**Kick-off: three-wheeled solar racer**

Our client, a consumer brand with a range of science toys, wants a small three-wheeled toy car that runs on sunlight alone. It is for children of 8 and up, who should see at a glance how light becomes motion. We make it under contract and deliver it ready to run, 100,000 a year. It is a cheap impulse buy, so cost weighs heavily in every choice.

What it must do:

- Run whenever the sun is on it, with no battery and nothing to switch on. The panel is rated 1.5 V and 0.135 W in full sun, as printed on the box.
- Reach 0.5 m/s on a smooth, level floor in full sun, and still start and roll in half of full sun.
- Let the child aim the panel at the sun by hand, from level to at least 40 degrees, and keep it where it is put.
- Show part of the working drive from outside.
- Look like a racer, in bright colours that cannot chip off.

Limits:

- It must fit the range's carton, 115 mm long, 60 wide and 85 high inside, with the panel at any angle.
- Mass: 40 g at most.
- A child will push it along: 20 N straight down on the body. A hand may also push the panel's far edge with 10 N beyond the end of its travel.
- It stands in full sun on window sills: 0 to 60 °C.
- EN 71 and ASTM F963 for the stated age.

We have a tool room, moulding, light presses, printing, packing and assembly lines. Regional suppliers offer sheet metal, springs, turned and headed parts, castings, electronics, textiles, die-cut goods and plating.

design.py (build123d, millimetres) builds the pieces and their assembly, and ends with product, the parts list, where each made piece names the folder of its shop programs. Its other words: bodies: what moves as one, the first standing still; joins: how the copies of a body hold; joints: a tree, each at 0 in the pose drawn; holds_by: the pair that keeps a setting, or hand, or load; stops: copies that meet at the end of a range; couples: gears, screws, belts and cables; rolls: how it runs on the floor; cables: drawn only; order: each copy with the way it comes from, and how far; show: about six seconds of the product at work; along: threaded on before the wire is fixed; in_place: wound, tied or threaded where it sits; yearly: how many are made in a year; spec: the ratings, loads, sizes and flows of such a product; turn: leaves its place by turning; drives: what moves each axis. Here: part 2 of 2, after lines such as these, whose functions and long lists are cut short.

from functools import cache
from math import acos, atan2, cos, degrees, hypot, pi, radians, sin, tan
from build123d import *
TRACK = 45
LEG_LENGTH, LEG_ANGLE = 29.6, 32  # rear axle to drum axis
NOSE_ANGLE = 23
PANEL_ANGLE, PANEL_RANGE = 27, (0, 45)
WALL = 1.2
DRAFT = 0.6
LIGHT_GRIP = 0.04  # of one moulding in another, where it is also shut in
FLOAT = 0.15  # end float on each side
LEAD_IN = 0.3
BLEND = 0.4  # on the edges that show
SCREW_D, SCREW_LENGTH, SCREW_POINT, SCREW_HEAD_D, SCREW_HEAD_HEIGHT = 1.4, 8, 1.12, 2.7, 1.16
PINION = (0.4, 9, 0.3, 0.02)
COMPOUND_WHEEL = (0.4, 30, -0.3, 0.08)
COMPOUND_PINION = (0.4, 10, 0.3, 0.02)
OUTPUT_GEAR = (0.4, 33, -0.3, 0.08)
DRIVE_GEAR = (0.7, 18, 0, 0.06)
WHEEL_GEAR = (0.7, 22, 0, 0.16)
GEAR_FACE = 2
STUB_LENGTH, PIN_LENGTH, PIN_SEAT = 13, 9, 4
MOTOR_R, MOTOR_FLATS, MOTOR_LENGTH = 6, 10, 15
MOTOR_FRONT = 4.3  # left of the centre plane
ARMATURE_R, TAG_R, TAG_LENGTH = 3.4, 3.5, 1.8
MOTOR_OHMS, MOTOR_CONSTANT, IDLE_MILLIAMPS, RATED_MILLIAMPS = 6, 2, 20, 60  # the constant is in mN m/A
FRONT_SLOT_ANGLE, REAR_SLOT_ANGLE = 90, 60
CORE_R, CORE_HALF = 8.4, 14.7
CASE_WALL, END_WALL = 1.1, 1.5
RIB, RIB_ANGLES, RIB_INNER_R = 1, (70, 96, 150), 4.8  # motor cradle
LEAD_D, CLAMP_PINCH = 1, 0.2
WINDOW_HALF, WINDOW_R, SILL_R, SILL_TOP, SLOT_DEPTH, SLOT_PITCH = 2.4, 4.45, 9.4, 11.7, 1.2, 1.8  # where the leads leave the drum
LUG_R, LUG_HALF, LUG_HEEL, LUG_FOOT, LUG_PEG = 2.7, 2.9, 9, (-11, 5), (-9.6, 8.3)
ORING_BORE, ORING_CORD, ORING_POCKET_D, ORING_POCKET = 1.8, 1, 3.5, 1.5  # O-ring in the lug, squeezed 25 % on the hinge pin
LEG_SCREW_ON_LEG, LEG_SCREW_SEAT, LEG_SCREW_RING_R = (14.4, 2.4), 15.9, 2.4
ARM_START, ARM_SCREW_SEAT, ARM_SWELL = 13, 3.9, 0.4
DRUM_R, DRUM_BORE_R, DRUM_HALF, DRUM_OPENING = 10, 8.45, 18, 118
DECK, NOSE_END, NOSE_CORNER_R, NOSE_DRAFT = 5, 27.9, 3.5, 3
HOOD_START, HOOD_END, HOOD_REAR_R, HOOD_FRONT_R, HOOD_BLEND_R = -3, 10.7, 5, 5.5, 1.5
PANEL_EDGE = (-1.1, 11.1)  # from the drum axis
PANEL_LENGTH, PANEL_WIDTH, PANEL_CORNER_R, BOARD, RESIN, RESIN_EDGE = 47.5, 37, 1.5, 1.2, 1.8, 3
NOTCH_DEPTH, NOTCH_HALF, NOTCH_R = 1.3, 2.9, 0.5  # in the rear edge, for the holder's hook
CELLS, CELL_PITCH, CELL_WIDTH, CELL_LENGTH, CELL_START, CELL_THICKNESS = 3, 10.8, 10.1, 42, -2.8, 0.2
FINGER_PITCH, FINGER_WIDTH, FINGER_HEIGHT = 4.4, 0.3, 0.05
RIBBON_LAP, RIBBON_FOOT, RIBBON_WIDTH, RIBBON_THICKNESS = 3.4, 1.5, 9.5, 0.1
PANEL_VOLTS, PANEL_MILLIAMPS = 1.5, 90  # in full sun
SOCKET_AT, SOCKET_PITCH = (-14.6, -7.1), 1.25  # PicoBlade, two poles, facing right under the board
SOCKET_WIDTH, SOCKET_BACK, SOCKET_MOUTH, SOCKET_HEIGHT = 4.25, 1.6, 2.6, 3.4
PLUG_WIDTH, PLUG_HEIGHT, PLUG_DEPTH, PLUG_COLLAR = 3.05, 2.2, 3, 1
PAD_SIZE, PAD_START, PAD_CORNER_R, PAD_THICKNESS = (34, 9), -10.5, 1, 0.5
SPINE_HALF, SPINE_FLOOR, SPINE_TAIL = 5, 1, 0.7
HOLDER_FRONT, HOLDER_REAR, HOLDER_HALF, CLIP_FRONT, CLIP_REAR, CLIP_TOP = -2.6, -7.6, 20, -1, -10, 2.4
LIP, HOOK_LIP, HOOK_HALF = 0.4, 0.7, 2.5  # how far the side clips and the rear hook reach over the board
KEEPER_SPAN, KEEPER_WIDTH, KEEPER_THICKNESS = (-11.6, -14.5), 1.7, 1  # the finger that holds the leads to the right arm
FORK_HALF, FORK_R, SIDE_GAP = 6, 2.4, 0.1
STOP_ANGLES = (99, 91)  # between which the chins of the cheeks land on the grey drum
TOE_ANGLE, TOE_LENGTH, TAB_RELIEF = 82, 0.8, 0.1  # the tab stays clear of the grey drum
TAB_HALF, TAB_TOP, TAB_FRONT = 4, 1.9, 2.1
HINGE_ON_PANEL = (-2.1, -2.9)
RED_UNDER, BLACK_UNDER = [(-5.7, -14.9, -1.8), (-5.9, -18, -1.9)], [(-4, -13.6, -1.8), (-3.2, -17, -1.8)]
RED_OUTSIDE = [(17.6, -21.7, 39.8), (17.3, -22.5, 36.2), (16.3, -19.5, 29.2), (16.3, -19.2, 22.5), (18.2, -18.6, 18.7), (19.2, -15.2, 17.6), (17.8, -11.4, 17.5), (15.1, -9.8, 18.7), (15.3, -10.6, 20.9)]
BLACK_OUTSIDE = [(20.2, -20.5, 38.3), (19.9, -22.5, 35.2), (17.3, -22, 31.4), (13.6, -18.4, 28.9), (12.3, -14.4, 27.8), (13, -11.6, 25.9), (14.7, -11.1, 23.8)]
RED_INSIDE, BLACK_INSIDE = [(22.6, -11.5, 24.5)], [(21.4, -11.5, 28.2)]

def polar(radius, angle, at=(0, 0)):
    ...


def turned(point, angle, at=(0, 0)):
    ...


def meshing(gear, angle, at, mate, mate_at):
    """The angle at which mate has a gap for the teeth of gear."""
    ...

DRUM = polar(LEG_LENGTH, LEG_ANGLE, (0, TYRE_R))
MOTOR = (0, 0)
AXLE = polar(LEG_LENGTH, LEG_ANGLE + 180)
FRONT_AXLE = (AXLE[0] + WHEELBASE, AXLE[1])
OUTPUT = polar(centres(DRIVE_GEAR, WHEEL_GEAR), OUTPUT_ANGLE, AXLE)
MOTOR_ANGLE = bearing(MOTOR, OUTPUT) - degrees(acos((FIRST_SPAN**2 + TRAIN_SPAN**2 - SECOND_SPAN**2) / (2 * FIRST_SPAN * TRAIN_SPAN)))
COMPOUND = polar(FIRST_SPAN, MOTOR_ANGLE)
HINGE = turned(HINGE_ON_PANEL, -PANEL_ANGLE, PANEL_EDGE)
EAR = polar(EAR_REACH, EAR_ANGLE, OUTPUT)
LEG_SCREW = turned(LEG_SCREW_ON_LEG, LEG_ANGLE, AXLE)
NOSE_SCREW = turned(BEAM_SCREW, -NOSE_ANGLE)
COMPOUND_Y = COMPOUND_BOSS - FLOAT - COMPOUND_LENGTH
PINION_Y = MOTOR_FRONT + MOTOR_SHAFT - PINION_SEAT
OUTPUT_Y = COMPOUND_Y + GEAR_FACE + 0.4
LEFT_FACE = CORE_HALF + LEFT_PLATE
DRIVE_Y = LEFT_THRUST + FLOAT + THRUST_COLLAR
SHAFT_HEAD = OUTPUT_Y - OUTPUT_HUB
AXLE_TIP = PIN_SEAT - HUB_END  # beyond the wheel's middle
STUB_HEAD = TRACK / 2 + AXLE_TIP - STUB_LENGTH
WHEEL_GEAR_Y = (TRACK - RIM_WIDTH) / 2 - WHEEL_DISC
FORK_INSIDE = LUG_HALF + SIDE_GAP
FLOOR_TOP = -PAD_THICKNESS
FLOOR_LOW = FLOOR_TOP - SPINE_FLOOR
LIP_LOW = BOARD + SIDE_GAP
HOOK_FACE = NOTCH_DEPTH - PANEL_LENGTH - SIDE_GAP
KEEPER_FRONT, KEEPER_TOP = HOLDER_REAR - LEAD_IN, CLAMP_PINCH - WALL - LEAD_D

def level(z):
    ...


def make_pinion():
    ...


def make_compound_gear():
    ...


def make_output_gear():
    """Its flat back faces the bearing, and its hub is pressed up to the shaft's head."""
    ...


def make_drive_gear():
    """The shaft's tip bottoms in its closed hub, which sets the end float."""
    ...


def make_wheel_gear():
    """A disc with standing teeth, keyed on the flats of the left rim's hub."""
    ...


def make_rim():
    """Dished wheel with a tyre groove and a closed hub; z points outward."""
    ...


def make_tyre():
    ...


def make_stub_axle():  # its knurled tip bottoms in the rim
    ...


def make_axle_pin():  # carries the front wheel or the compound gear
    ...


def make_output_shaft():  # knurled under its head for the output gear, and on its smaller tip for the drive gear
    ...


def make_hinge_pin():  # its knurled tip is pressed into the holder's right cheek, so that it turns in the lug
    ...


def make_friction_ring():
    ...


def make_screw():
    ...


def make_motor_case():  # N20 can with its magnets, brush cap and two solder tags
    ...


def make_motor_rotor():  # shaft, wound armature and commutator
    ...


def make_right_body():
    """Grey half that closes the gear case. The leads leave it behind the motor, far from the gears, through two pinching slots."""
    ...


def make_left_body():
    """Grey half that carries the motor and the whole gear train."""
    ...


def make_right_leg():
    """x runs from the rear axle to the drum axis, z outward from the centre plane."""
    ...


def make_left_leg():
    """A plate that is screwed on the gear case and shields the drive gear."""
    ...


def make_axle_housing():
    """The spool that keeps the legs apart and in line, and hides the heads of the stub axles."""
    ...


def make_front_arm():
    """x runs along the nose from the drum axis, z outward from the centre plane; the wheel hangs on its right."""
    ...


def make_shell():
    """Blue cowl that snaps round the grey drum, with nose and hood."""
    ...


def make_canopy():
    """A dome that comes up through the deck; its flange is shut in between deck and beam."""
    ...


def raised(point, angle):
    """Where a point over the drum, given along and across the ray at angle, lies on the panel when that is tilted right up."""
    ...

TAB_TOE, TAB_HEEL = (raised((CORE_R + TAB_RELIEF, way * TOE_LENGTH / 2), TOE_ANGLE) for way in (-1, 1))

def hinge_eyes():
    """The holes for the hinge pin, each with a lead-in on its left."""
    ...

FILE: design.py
def holder_webs(outline, outside, knuckle=0):
    """A pair of webs with this side view, from the fork's inner faces to outside; they are drafted below the spine."""
    low = HINGE_ON_PANEL[1] - FORK_R - 0.1
    lean = (FLOOR_LOW - low) * tan(radians(DRAFT))
    with BuildPart() as webs:
        with BuildSketch(Plane.XZ):
            Polygon(*outline, align=None)
            if knuckle:
                with Locations(HINGE_ON_PANEL):
                    Circle(knuckle)
        extrude(amount=outside + 1, both=True)
        with BuildSketch(Plane.YZ):
            Polygon((FORK_INSIDE, 1), (FORK_INSIDE, FLOOR_LOW), (FORK_INSIDE + lean, low), (outside - lean, low), (outside, FLOOR_LOW), (outside, 1), align=None)
            mirror(about=Plane.YZ)
        extrude(amount=PANEL_LENGTH + 1, both=True, mode=Mode.INTERSECT)
    return webs.part


def make_panel_holder():
    """A fork with two clip arms and a front tab. Its cheeks run back as ribs under a spine, which ends in a hook over the board's rear edge."""
    inside, (x, z) = PANEL_WIDTH / 2 + SIDE_GAP, HINGE_ON_PANEL
    window_rear, keel, tail, clip_middle = x - LUG_R - 0.3, z - FORK_R + 0.05, -PANEL_LENGTH, (inside + HOLDER_HALF) / 2
    chin, tab_foot = ([raised((CORE_R + gap, 0), angle) for angle in STOP_ANGLES] for gap in (0, TAB_RELIEF))
    with BuildPart() as holder:
        add(holder_webs([(CLIP_REAR, 0), (CLIP_REAR, keel), (x, keel), (x + FORK_R - 0.05, z), *chin, (tab_foot[1][0], 0)], FORK_HALF, FORK_R))  # cheeks, whose chins are the upper stop
        with BuildSketch(Plane.XZ) as tab:
            Polygon((SIDE_GAP, TAB_TOP), (SIDE_GAP, 0), (-0.5, 0), (-0.5, -0.4), (tab_foot[0][0] + 0.15, tab_foot[0][1] + 0.2), tab_foot[1], TAB_HEEL, TAB_TOE, (TAB_FRONT, TAB_TOP), align=None)
            fillet(tab.vertices().group_by(Axis.Y)[-1], BLEND)
        extrude(amount=TAB_HALF, both=True)
        add(holder_webs([(tail, FLOOR_TOP), (tail, FLOOR_LOW - SPINE_TAIL), (CLIP_REAR, keel), (CLIP_REAR, FLOOR_TOP)], SPINE_HALF))  # ribs
        with BuildSketch(level(FLOOR_LOW)):  # spine, with a window under the hook's lip
            with Locations((tail, 0)):
                Rectangle(window_rear - tail, 2 * FORK_INSIDE, align=(Align.MIN, Align.CENTER))
            with Locations((HOOK_FACE, 0)):
                Rectangle(HOOK_LIP + 0.6, 2 * FORK_INSIDE, align=(Align.MIN, Align.CENTER), mode=Mode.SUBTRACT)
        extrude(amount=SPINE_FLOOR)
        with BuildSketch(Plane.XZ):  # hook
            tip, lean = HOOK_FACE + SIDE_GAP + HOOK_LIP, (LIP_LOW - FLOOR_TOP) * tan(radians(1))
            Polygon((tail, FLOOR_TOP), (HOOK_FACE, FLOOR_TOP), (HOOK_FACE + lean, LIP_LOW), (tip, LIP_LOW), (tip, LIP_LOW + RIB), (tail + 0.7, LIP_LOW + RIB), (tail + lean, LIP_LOW + BLEND), align=None)
        extrude(amount=HOOK_HALF, both=True)
        with Locations((tail, 0, FLOOR_LOW)):  # cross rib under it
            Box(HOOK_FACE - tail, FORK_INSIDE + SPINE_HALF, SPINE_TAIL, align=(Align.MIN, Align.CENTER, Align.MAX))
        with BuildSketch(Plane.YZ.offset(HOLDER_REAR)):  # arms
            Polygon((FORK_HALF, 0), (FORK_HALF, -WALL - (inside - FORK_HALF) * tan(radians(DRAFT))), (inside, -WALL), (clip_middle, -WALL), (clip_middle, 0), align=None)
            mirror(about=Plane.YZ)
        extrude(amount=HOLDER_FRONT - HOLDER_REAR, dir=(1, 0, 0))
        with BuildPart() as clips:
            with BuildSketch(level(-WALL)):
                with Locations((CLIP_REAR, inside), (CLIP_REAR, -HOLDER_HALF)):
                    Rectangle(CLIP_FRONT - CLIP_REAR, HOLDER_HALF - inside, align=(Align.MIN, Align.MIN))
            extrude(amount=WALL + CLIP_TOP, taper=DRAFT)
            fillet([edge for edge in clips.edges().group_by(Axis.Z)[-1] if abs(edge.center().Y) > HOLDER_HALF - BLEND], BLEND)
        with BuildSketch(Plane.YZ.offset(CLIP_REAR + SIDE_GAP)):  # lips, behind the arms
            tip = inside - SIDE_GAP - LIP
            Polygon((clip_middle, LIP_LOW), (clip_middle, CLIP_TOP), (inside, CLIP_TOP), (tip, LIP_LOW + 0.15), (tip, LIP_LOW), align=None)
            mirror(about=Plane.YZ)
        extrude(amount=KEEPER_FRONT - CLIP_REAR - SIDE_GAP, dir=(1, 0, 0))
        with Locations((KEEPER_FRONT - KEEPER_WIDTH, KEEPER_SPAN[1], KEEPER_TOP - KEEPER_THICKNESS)):  # the leads go in from the middle, over this finger and under the arm
            Box(KEEPER_WIDTH, KEEPER_SPAN[0] - KEEPER_SPAN[1], KEEPER_THICKNESS, align=(Align.MIN, Align.MIN, Align.MIN))
            Box(KEEPER_WIDTH + WALL, RIB, KEEPER_THICKNESS - KEEPER_TOP + FLOOR_TOP, align=(Align.MIN, Align.MAX, Align.MIN))
        add(hinge_eyes(), mode=Mode.SUBTRACT)
    return holder.part


def make_adhesive_pad():
    with BuildPart() as pad:
        with BuildSketch():
            RectangleRounded(*PAD_SIZE, PAD_CORNER_R)
        extrude(amount=PAD_THICKNESS)
    return pad.part


def board_outline():
    with BuildSketch() as outline:
        RectangleRounded(PANEL_LENGTH, PANEL_WIDTH, PANEL_CORNER_R, align=(Align.MAX, Align.CENTER))
        with Locations((-PANEL_LENGTH, 0)):
            RectangleRounded(2 * NOTCH_DEPTH, 2 * NOTCH_HALF, NOTCH_R, mode=Mode.SUBTRACT)
    return outline.sketch


def make_panel_board():
    with BuildPart() as board:
        extrude(board_outline(), BOARD)
    return board.part


def plug_nose(grip=0):
    """The part of the plug that goes into the socket; a rib keys it."""
    with BuildSketch(Plane((0, -SOCKET_MOUTH, -SOCKET_HEIGHT / 2), x_dir=(1, 0, 0), z_dir=(0, 1, 0))) as section:
        Rectangle(PLUG_WIDTH - grip, PLUG_HEIGHT - grip)
        with Locations((0, PLUG_HEIGHT / 2)):
            Rectangle(0.6, 0.6)
    return section.sketch


def make_lead_socket():  # Molex PicoBlade 53261-0271; it hangs under z = 0 and opens toward -y
    top = (Align.CENTER, Align.MIN, Align.MAX)
    with BuildPart() as socket:
        with Locations((0, -SOCKET_MOUTH, 0)):
            Box(SOCKET_WIDTH, SOCKET_MOUTH + SOCKET_BACK, SOCKET_HEIGHT, align=top)
        with Locations((0, 0.4 - SOCKET_MOUTH, 0)):  # solder tabs
            Box(SOCKET_WIDTH + 3, 2.8, 0.3, align=top)
        with Locations(*[(way * SOCKET_PITCH / 2, SOCKET_BACK, 0) for way in (-1, 1)]):  # tails
            Box(0.3, 1, 0.25, align=top)
        extrude(plug_nose(LIGHT_GRIP), PLUG_DEPTH, dir=(0, 1, 0), mode=Mode.SUBTRACT)
    return socket.part


def make_lead_plug():  # Molex PicoBlade 51021-0200, in the socket's frame
    with BuildPart() as plug:
        extrude(plug_nose(), PLUG_DEPTH, dir=(0, 1, 0))
        with Locations((0, -SOCKET_MOUTH, -SOCKET_HEIGHT / 2)):
            Box(SOCKET_WIDTH, PLUG_COLLAR, SOCKET_HEIGHT - 0.4, align=(Align.CENTER, Align.MAX, Align.CENTER))
    return plug.part


def make_solar_cell():
    """A slice of silicon, whose two collector fingers run down to the ribbon."""
    with BuildPart() as cell:
        Box(CELL_LENGTH, CELL_WIDTH, CELL_THICKNESS, align=(Align.MAX, Align.CENTER, Align.MIN))
        with Locations(*[(-RIBBON_LAP, way * FINGER_PITCH / 2, CELL_THICKNESS) for way in (-1, 1)]):
            Box(CELL_LENGTH - RIBBON_LAP - 1, FINGER_WIDTH, FINGER_HEIGHT, align=(Align.MAX, Align.CENTER, Align.MIN))
    return cell.part


def make_cell_ribbon():
    """Tinned strip from the face of a cell down to its pad."""
    t, top = RIBBON_THICKNESS, CELL_THICKNESS
    with BuildPart() as ribbon:
        with BuildSketch(Plane.XZ):
            Polygon((-RIBBON_LAP, top), (0.2, top), (0.4, 0), (RIBBON_FOOT, 0), (RIBBON_FOOT, t), (0.45, t), (0.25, top + t), (-RIBBON_LAP, top + t), align=None)
        extrude(amount=RIBBON_WIDTH / 2, both=True)
    return ribbon.part


CELL_PLACES = [Pos(CELL_START, (k - (CELLS - 1) / 2) * CELL_PITCH, BOARD) for k in range(CELLS)]


def make_panel_resin():
    """Clear epoxy poured over cells and ribbons; it runs out in a meniscus at the board's edge."""
    with BuildPart() as resin:
        for plane, start, end, mode in ((Plane.XZ, -PANEL_LENGTH, 0, Mode.ADD), (Plane.YZ, -PANEL_WIDTH / 2, PANEL_WIDTH / 2, Mode.INTERSECT)):
            with BuildSketch(plane):
                with BuildLine():
                    TangentArc((start + RESIN_EDGE, BOARD + RESIN), (start - SIDE_GAP, BOARD), tangent=(-1, 0))
                    Line((start - SIDE_GAP, BOARD), (end + SIDE_GAP, BOARD))
                    TangentArc((end - RESIN_EDGE, BOARD + RESIN), (end + SIDE_GAP, BOARD), tangent=(1, 0))
                    Line((start + RESIN_EDGE, BOARD + RESIN), (end - RESIN_EDGE, BOARD + RESIN))
                make_face()
            extrude(amount=PANEL_LENGTH + 1, both=True, mode=mode)
        extrude(board_outline(), BOARD + RESIN, mode=Mode.INTERSECT)
        with BuildSketch():  # the pouring frame keeps the board bare under the holder's lips
            with Locations(*[((CLIP_REAR + KEEPER_FRONT) / 2, way * PANEL_WIDTH / 2) for way in (-1, 1)]):
                Rectangle(KEEPER_FRONT - CLIP_REAR + 1, 2 * LIP + 0.5)
            with Locations((-PANEL_LENGTH, 0)):
                Rectangle(2 * (NOTCH_DEPTH + HOOK_LIP) + 0.5, 2 * NOTCH_HALF + 0.4)
        extrude(amount=BOARD + RESIN, mode=Mode.SUBTRACT)
        with Locations(*CELL_PLACES):
            add([make_solar_cell(), make_cell_ribbon()], mode=Mode.SUBTRACT)
    return resin.part


def point(at, y=0):
    """A point of the car from its side view about the drum axis."""
    return [DRUM[0] + at[0], y, DRUM[1] + at[1]]


def side_view(at=MOTOR, y=0, angle=0):
    """Places a piece whose z points to the right of the car."""
    return Pos(point(at, y)) * Rot(90, 0, 0) * Rot(0, 0, angle)


def leftward(at, y, angle=0):
    """Places a piece whose z points to the left of the car."""
    return side_view(at, y, angle) * Rot(180, 0, 0)


NOSE = Pos(point(MOTOR)) * Rot(0, NOSE_ANGLE, 0)
PANEL = Pos(point(PANEL_EDGE)) * Rot(0, PANEL_ANGLE, 0)
WHEELS = [leftward(AXLE, TRACK / 2, REAR_SLOT_ANGLE), side_view(AXLE, -TRACK / 2, REAR_SLOT_ANGLE), side_view(FRONT_AXLE, 0, FRONT_SLOT_ANGLE)]
DRIVE_PHASE = meshing(WHEEL_GEAR, REAR_SLOT_ANGLE, AXLE, DRIVE_GEAR, OUTPUT)
COMPOUND_PHASE = meshing(OUTPUT_GEAR, 0, OUTPUT, COMPOUND_PINION, COMPOUND)
PINION_PHASE = meshing(COMPOUND_WHEEL, COMPOUND_PHASE, COMPOUND, PINION, MOTOR)

if __name__ == "__main__":
    rim, tyre, stub_axle, axle_pin = make_rim(), make_tyre(), make_stub_axle(), make_axle_pin()
    cell, ribbon, screw = make_solar_cell(), make_cell_ribbon(), make_screw()
    assembly = Compound(children=[
        side_view() * make_left_body(),  # Left body-1
        side_view() * make_right_body(),  # Right body-1
        NOSE * make_shell(),  # Shell-1
        NOSE * Pos(HOOD_END, 0, DECK) * make_canopy(),  # Canopy-1
        side_view(AXLE, 0, LEG_ANGLE) * make_left_leg(),  # Left leg-1
        side_view(AXLE, 0, LEG_ANGLE) * make_right_leg(),  # Right leg-1
        side_view(AXLE) * make_axle_housing(),  # Axle housing-1
        side_view(angle=-NOSE_ANGLE) * make_front_arm(),  # Front arm-1
        leftward(MOTOR, MOTOR_FRONT, MOTOR_ANGLE) * make_motor_case(),  # Motor case-1
        leftward(MOTOR, MOTOR_FRONT) * make_motor_rotor(),  # Motor rotor-1
        leftward(MOTOR, PINION_Y, PINION_PHASE) * make_pinion(),  # Pinion-1
        leftward(COMPOUND, COMPOUND_Y, COMPOUND_PHASE) * make_compound_gear(),  # Compound gear-1
        side_view(COMPOUND, COMPOUND_Y - FLOAT) * axle_pin,  # Axle pin-1
        side_view(OUTPUT, SHAFT_HEAD) * make_output_shaft(),  # Output shaft-1
        side_view(OUTPUT, OUTPUT_Y + GEAR_FACE) * make_output_gear(),  # Output gear-1
        leftward(OUTPUT, DRIVE_Y, DRIVE_PHASE) * make_drive_gear(),  # Drive gear-1
        leftward(AXLE, WHEEL_GEAR_Y, REAR_SLOT_ANGLE) * make_wheel_gear(),  # Wheel gear-1
        *[place * rim for place in WHEELS],  # Rim
        *[place * tyre for place in WHEELS],  # Tyre
        side_view(AXLE, STUB_HEAD) * stub_axle,  # Stub axle-1
        leftward(AXLE, -STUB_HEAD) * stub_axle,  # Stub axle-2
        leftward(FRONT_AXLE, PIN_LENGTH - AXLE_TIP) * axle_pin,  # Axle pin-2
        PANEL * make_panel_holder(),  # Panel holder-1
        leftward(HINGE, FORK_HALF) * make_hinge_pin(),  # Hinge pin-1
        side_view(HINGE) * make_friction_ring(),  # Friction ring-1
        leftward(EAR, LEFT_FACE) * screw,  # Screw-1
        side_view(EAR, -WALL) * screw,  # Screw-2
        side_view(LEG_SCREW, -LEG_SCREW_SEAT) * screw,  # Screw-3
        leftward(NOSE_SCREW, ARM_SCREW_SEAT) * screw,  # Screw-4
        PANEL * Pos(PAD_START - PAD_SIZE[0] / 2, 0, FLOOR_TOP) * make_adhesive_pad(),  # Adhesive pad-1
        PANEL * make_panel_board(),  # Panel board-1
        PANEL * Pos(SOCKET_AT) * make_lead_socket(),  # Lead socket-1
        PANEL * Pos(SOCKET_AT) * make_lead_plug(),  # Lead plug-1
        *[PANEL * place * cell for place in CELL_PLACES],  # Solar cell
        *[PANEL * place * ribbon for place in CELL_PLACES],  # Cell ribbon
        PANEL * make_panel_resin(),  # Panel resin-1
    ])

BLUE, GREY, WHITE = "#33309c plastic", "#8a8274 plastic", "#f0e6d8 plastic"
STEEL, ACETAL = "cold-heading steel C10C", "acetal (POM)"
MOTOR_NAME = f"brushed DC solar motor N20, 1.5 V, no load 6600 rpm at {IDLE_MILLIAMPS} mA or less, {MOTOR_OHMS} ohm, {MOTOR_CONSTANT} mN m/A, precious-metal brushes"
Y_AXIS, LEFT, RIGHT = [0, 1, 0], [0, 1, 0], [0, -1, 0]
ABOVE_PANEL = [sin(radians(PANEL_ANGLE)), 0, cos(radians(PANEL_ANGLE))]
DOWN_PANEL = [cos(radians(PANEL_ANGLE)), 0, -sin(radians(PANEL_ANGLE))]
UNDER_DECK = [-sin(radians(NOSE_ANGLE)), 0, -cos(radians(NOSE_ANGLE))]
ALONG_LEGS = [cos(radians(LEG_ANGLE)), 0, sin(radians(LEG_ANGLE))]
CELL_COPIES, RIBBON_COPIES = ([f"{name}-{k + 1}" for k in range(CELLS)] for name in ("Solar cell", "Cell ribbon"))


def made(name, material, finish):
    return {name: {"folder": name.lower().replace(" ", "_"), "material": material, "finish": finish}}


def hinge(name, at, y):
    return {"name": name, "type": "hinge", "on": "frame", "moves": name, "at": point(at, y), "axis": Y_AXIS}


def put(copies, way, travel):
    return {"put": copies if isinstance(copies, list) else [copies], "from": way, "travel": travel}


def wheel_steps(number):
    return [{"put": [f"Rim-{number}"]}, put(f"Tyre-{number}", RIGHT, 8)]


def on_panel(x, y, z):
    return (PANEL * Pos(x, y, z)).position


def lead(colour, side, under, outside, inside):
    """From the plug, through the holder's keeper, round the drum's right end and through its slot in the sill to the motor's tag. side is -1 for plus and 1 for minus."""
    pole = (SOCKET_AT[0] + side * SOCKET_PITCH / 2, SOCKET_AT[1] - SOCKET_MOUTH - PLUG_COLLAR, -SOCKET_HEIGHT / 2)
    lane = KEEPER_SPAN[1] + 1.2 + side * 0.6
    keeper = [(KEEPER_FRONT - KEEPER_WIDTH, lane, KEEPER_TOP + LEAD_D / 2), (HOLDER_REAR + 0.4, lane, KEEPER_TOP + LEAD_IN)]
    moving = [on_panel(*p) for p in (pole, *keeper, *under)]
    slot = [point(turned((-r, side * SLOT_PITCH / 2), LEG_ANGLE), SLOT_DEPTH / 2 - SILL_TOP) for r in (SILL_R, CORE_R - CASE_WALL)]
    tag = point(polar(TAG_R, MOTOR_ANGLE - side * 90), MOTOR_FRONT - MOTOR_LENGTH - TAG_LENGTH / 2)
    points = [Vector(p) for p in (*moving, *outside, *slot, *inside, tag)]
    ways = [((b - p).normalized() + (p - a).normalized()).normalized() for a, p, b in zip(points, points[1:], points[2:])]
    ways = [Vector(RIGHT), *ways, (points[-1] - points[-2]).normalized()]
    first_slot = len(moving) + len(outside)
    ways[1] = ways[2] = Vector(DOWN_PANEL)
    ways[first_slot] = ways[first_slot + 1] = Vector(ALONG_LEGS)
    return {"d": LEAD_D, "finish": colour, "through": [["panel" if k < len(moving) else "frame", list(p), list(way)] for k, (p, way) in enumerate(zip(points, ways))]}


product = {
    "name": "Solar racer toy car",
    "yearly": 100000,
    "pieces": {
        **made("Left body", "ABS", GREY), **made("Right body", "ABS", GREY),
        **made("Shell", "ABS", BLUE), **made("Canopy", "ABS", "#f9a21e plastic"),
        **made("Left leg", "ABS", BLUE), **made("Right leg", "ABS", BLUE), **made("Axle housing", "ABS", BLUE),
        **made("Front arm", "ABS", BLUE), **made("Panel holder", "ABS", BLUE),
        **made("Rim", "ABS", WHITE), **made("Tyre", "TPE", "black rubber"),
        **made("Pinion", ACETAL, WHITE), **made("Compound gear", ACETAL, WHITE), **made("Output gear", ACETAL, WHITE),
        **made("Drive gear", ACETAL, WHITE), **made("Wheel gear", ACETAL, WHITE),
        **made("Stub axle", STEEL, "nickel"), **made("Axle pin", STEEL, "nickel"), **made("Output shaft", STEEL, "nickel"), **made("Hinge pin", STEEL, "nickel"),
        **made("Adhesive pad", "foam", "white foam"), **made("Panel board", "FR4", "#16301c plastic"),
        "Screw": {"bought": f"TAPPING {SCREW_D}x{SCREW_LENGTH}", "finish": "zinc steel"},
        "Friction ring": {"bought": f"ORING {ORING_BORE}x{ORING_CORD}", "finish": "black rubber", "material": "rubber EPDM"},
        "Lead socket": {"bought": "keyed socket PicoBlade 53261-0271, 2 poles, 1 A", "finish": WHITE, "material": "PA6", "grams": 0.1},
        "Lead plug": {"bought": "keyed plug PicoBlade 51021-0200, 2 poles, 1 A, crimped on 28 AWG", "finish": WHITE, "material": "PA6", "grams": 0.04},
        "Motor case": {"bought": MOTOR_NAME, "finish": "zinc steel", "material": "steel", "grams": 3.2},
        "Motor rotor": {"bought": MOTOR_NAME, "finish": "steel", "material": "steel", "grams": 1.6},
        "Solar cell": {"bought": "silicon solar cell 42 x 10.1 x 0.2, 0.5 V 90 mA", "finish": "#430c52 plastic", "material": "silicon", "grams": 0.2},
        "Cell ribbon": {"bought": "tinned copper tabbing ribbon", "finish": "tin", "material": "copper", "grams": 0.04},
        "Panel resin": {"bought": "clear epoxy potting resin", "finish": "clear #4f2a62", "material": "epoxy", "grams": 3},
    },
    "bodies": {
        "frame": ["Left body-1"],
        "left wheel": ["Rim-1", "Tyre-1", "Wheel gear-1", "Stub axle-1"],
        "right wheel": ["Rim-2", "Tyre-2", "Stub axle-2"],
        "front wheel": ["Rim-3", "Tyre-3", "Axle pin-2"],
        "output shaft": ["Output shaft-1", "Output gear-1", "Drive gear-1"],
        "compound gear": ["Compound gear-1"],
        "rotor": ["Motor rotor-1", "Pinion-1"],
        "panel": ["Panel holder-1", "Hinge pin-1", "Adhesive pad-1", "Panel board-1", "Lead socket-1", "Lead plug-1", *CELL_COPIES, *RIBBON_COPIES, "Panel resin-1"],
    },
    "joins": [
        ["Axle pin-1", "Left body-1", "press"], ["Hinge pin-1", "Panel holder-1", "press"],
        ["Axle housing-1", "Left leg-1", "press"], ["Axle housing-1", "Right leg-1", "press"],
        ["Shell-1", "Right body-1", "snap"], ["Shell-1", "Left body-1", "snap"], ["Canopy-1", "Shell-1", "press"],
        ["Pinion-1", "Motor rotor-1", "press"], ["Output gear-1", "Output shaft-1", "press"], ["Drive gear-1", "Output shaft-1", "press"],
        ["Wheel gear-1", "Rim-1", "press"], ["Stub axle-1", "Rim-1", "press"], ["Stub axle-2", "Rim-2", "press"], ["Axle pin-2", "Rim-3", "press"],
        *[[f"Tyre-{k}", f"Rim-{k}", "press"] for k in (1, 2, 3)],  # stretched over the flange into the groove
        ["Adhesive pad-1", "Panel holder-1", "glue"], ["Adhesive pad-1", "Panel board-1", "glue"],  # self-adhesive on both faces
        ["Panel board-1", "Panel holder-1", "snap"], ["Lead plug-1", "Lead socket-1", "press"],
        *[[copy, "Panel board-1", "solder"] for copy in (*CELL_COPIES, *RIBBON_COPIES, "Lead socket-1")],
        *[[ribbon, cell, "solder"] for ribbon, cell in zip(RIBBON_COPIES, CELL_COPIES)],
        ["Panel resin-1", "Panel board-1", "glue"],  # poured on and cured at 60 C, after the soldering
    ],
    "joints": [
        hinge("left wheel", AXLE, TRACK / 2), hinge("right wheel", AXLE, -TRACK / 2), hinge("front wheel", FRONT_AXLE, 0),
        hinge("output shaft", OUTPUT, OUTPUT_Y), hinge("compound gear", COMPOUND, COMPOUND_Y), hinge("rotor", MOTOR, MOTOR_FRONT),
        {**hinge("panel", HINGE, 0), "range": [a - PANEL_ANGLE for a in PANEL_RANGE], "holds_by": ["Friction ring-1", "Hinge pin-1"]},
    ],
    "stops": [
        {"joint": "panel", "at": PANEL_RANGE[0] - PANEL_ANGLE, "between": ["Panel holder-1", "Left body-1"]},
        {"joint": "panel", "at": PANEL_RANGE[1] - PANEL_ANGLE, "between": ["Panel holder-1", "Right body-1"]},
    ],
    "couples": [
        {"follows": "output shaft", "drive": "left wheel", "ratio": -WHEEL_GEAR[1] / DRIVE_GEAR[1], "between": ["Drive gear-1", "Wheel gear-1"]},
        {"follows": "compound gear", "drive": "output shaft", "ratio": -OUTPUT_GEAR[1] / COMPOUND_PINION[1], "between": ["Compound gear-1", "Output gear-1"]},
        {"follows": "rotor", "drive": "compound gear", "ratio": -COMPOUND_WHEEL[1] / PINION[1], "between": ["Pinion-1", "Compound gear-1"]},
    ],
    # 2 mN m/A, less 20 mA with no load, through 13.4:1 at 75 %: 0.8 mN m at the wheel for 60 mA, and 1.4 for the panel's 90 mA.
    "drives": [{"joint": "left wheel", "by": ["Motor case-1", "Motor rotor-1"], "rated": 0.0008, "peak": 0.0014, "speed": 2700, "brake": False}],
    "rolls": {"along": [1, 0, 0], "wheels": [["left wheel", "Tyre-1"], ["right wheel", "Tyre-2"], ["front wheel", "Tyre-3"]], "driven_by": "left wheel"},
    # One rail: three cells in series give 1.5 V at up to 90 mA, through a keyed plug to the motor; red is plus and black the return, both 28 AWG.
    # Stalled, the motor's 6 ohm draw the cells down to 0.6 V at their short-circuit current, which harms neither.
    # There is no driver, switch, brake, encoder or sensor: shading the panel stops the car.
    "cables": [
        lead("#e0302a plastic", -1, RED_UNDER, RED_OUTSIDE, RED_INSIDE),
        lead("black plastic", 1, BLACK_UNDER, BLACK_OUTSIDE, BLACK_INSIDE),
    ],
    "order": [
        {"put": ["Left body-1"]},
        put("Left leg-1", LEFT, 14),
        put("Screw-1", LEFT, 10),
        {"group": "output", "steps": [{"put": ["Output shaft-1"]}, put("Output gear-1", LEFT, 15)]},
        put("@output", RIGHT, 22),
        put("Drive gear-1", LEFT, 6),  # pressed home against an anvil under the shaft's head, while the case is open
        put("Compound gear-1", RIGHT, 14),
        put("Axle pin-1", RIGHT, 18),  # pressed until its tip is flush outside
        {"group": "motor", "steps": [{"put": ["Motor case-1", "Motor rotor-1"]}, put("Pinion-1", LEFT, 5)]},
        put("@motor", RIGHT, 12),  # it comes with its leads and plug; the train is run here, in the open
        put("Friction ring-1", RIGHT, 4),
        put("Right body-1", RIGHT, 24),  # the plug goes through its window first; the leads are then drawn snug and pushed into their slots
        put("Screw-2", RIGHT, 10),
        put("Stub axle-1", RIGHT, 20),
        {"group": "driven wheel", "steps": [*wheel_steps(1), put("Wheel gear-1", RIGHT, 6)]},
        put("@driven wheel", LEFT, 10),
        put("Axle housing-1", RIGHT, 30),
        {"group": "free wheel", "steps": wheel_steps(2)},
        {"group": "right leg", "steps": [{"put": ["Right leg-1"]}, put("Stub axle-2", LEFT, 20), put("@free wheel", RIGHT, 8)]},
        put("@right leg", RIGHT, 12),
        put("Screw-3", RIGHT, 18),
        {"group": "leading wheel", "steps": wheel_steps(3)},
        {"group": "front arm", "steps": [{"put": ["Front arm-1"]}, put("Axle pin-2", LEFT, 12), put("@leading wheel", RIGHT, 8)]},
        put("@front arm", LEFT, 12),
        put("Screw-4", LEFT, 10),
        put("Panel holder-1", ABOVE_PANEL, 8),  # its knuckles and chins rest on the grey drum while the pin goes in
        put("Hinge pin-1", LEFT, 28),  # pressed up to its head
        {"group": "cowl", "steps": [{"put": ["Shell-1"]}, put("Canopy-1", UNDER_DECK, 14)]},
        put("@cowl", ALONG_LEGS, 45),
        put("Adhesive pad-1", ABOVE_PANEL, 6),
        {"group": "solar panel", "steps": [{"put": ["Panel board-1"]}, put("Lead socket-1", [-v for v in ABOVE_PANEL], 5), put(CELL_COPIES, ABOVE_PANEL, 4),
                                           put(RIBBON_COPIES, ABOVE_PANEL, 4), {"put": ["Panel resin-1"], "in_place": "poured"}]},
        {"put": ["@solar panel"], "turn": {"at": list(on_panel(HOOK_FACE, 0, BOARD)), "axis": Y_AXIS, "angle": -5},  # under the hook first, then down between the clips
         "path": [[(HOOK_LIP + LEAD_IN) * v for v in DOWN_PANEL], [8 * v for v in ABOVE_PANEL]]},
        put("Lead plug-1", RIGHT, 12),  # the leads then go into the holder's keeper
    ],
    "show": [
        {"move": {"panel": PANEL_RANGE[0] - PANEL_ANGLE}, "seconds": 1},
        {"move": {"panel": PANEL_RANGE[1] - PANEL_ANGLE}, "seconds": 1},
        {"move": {"panel": 0}, "seconds": 0.5},
        {"move": {"left wheel": 720}, "seconds": 3.5, "steady": True},
    ],
    "spec": {
        "size": [96, 50, 63], "grams": 30,
        "volts": PANEL_VOLTS, "watts": PANEL_VOLTS * PANEL_MILLIAMPS / 1000, "celsius": [0, 60],  # it stands in full sun
        "loads": [{"on": "Shell-1", "newtons": 20, "way": [0, 0, -1], "at": point(polar(DRUM_R, 70))}],  # a child's hand that pushes it along
    },
}
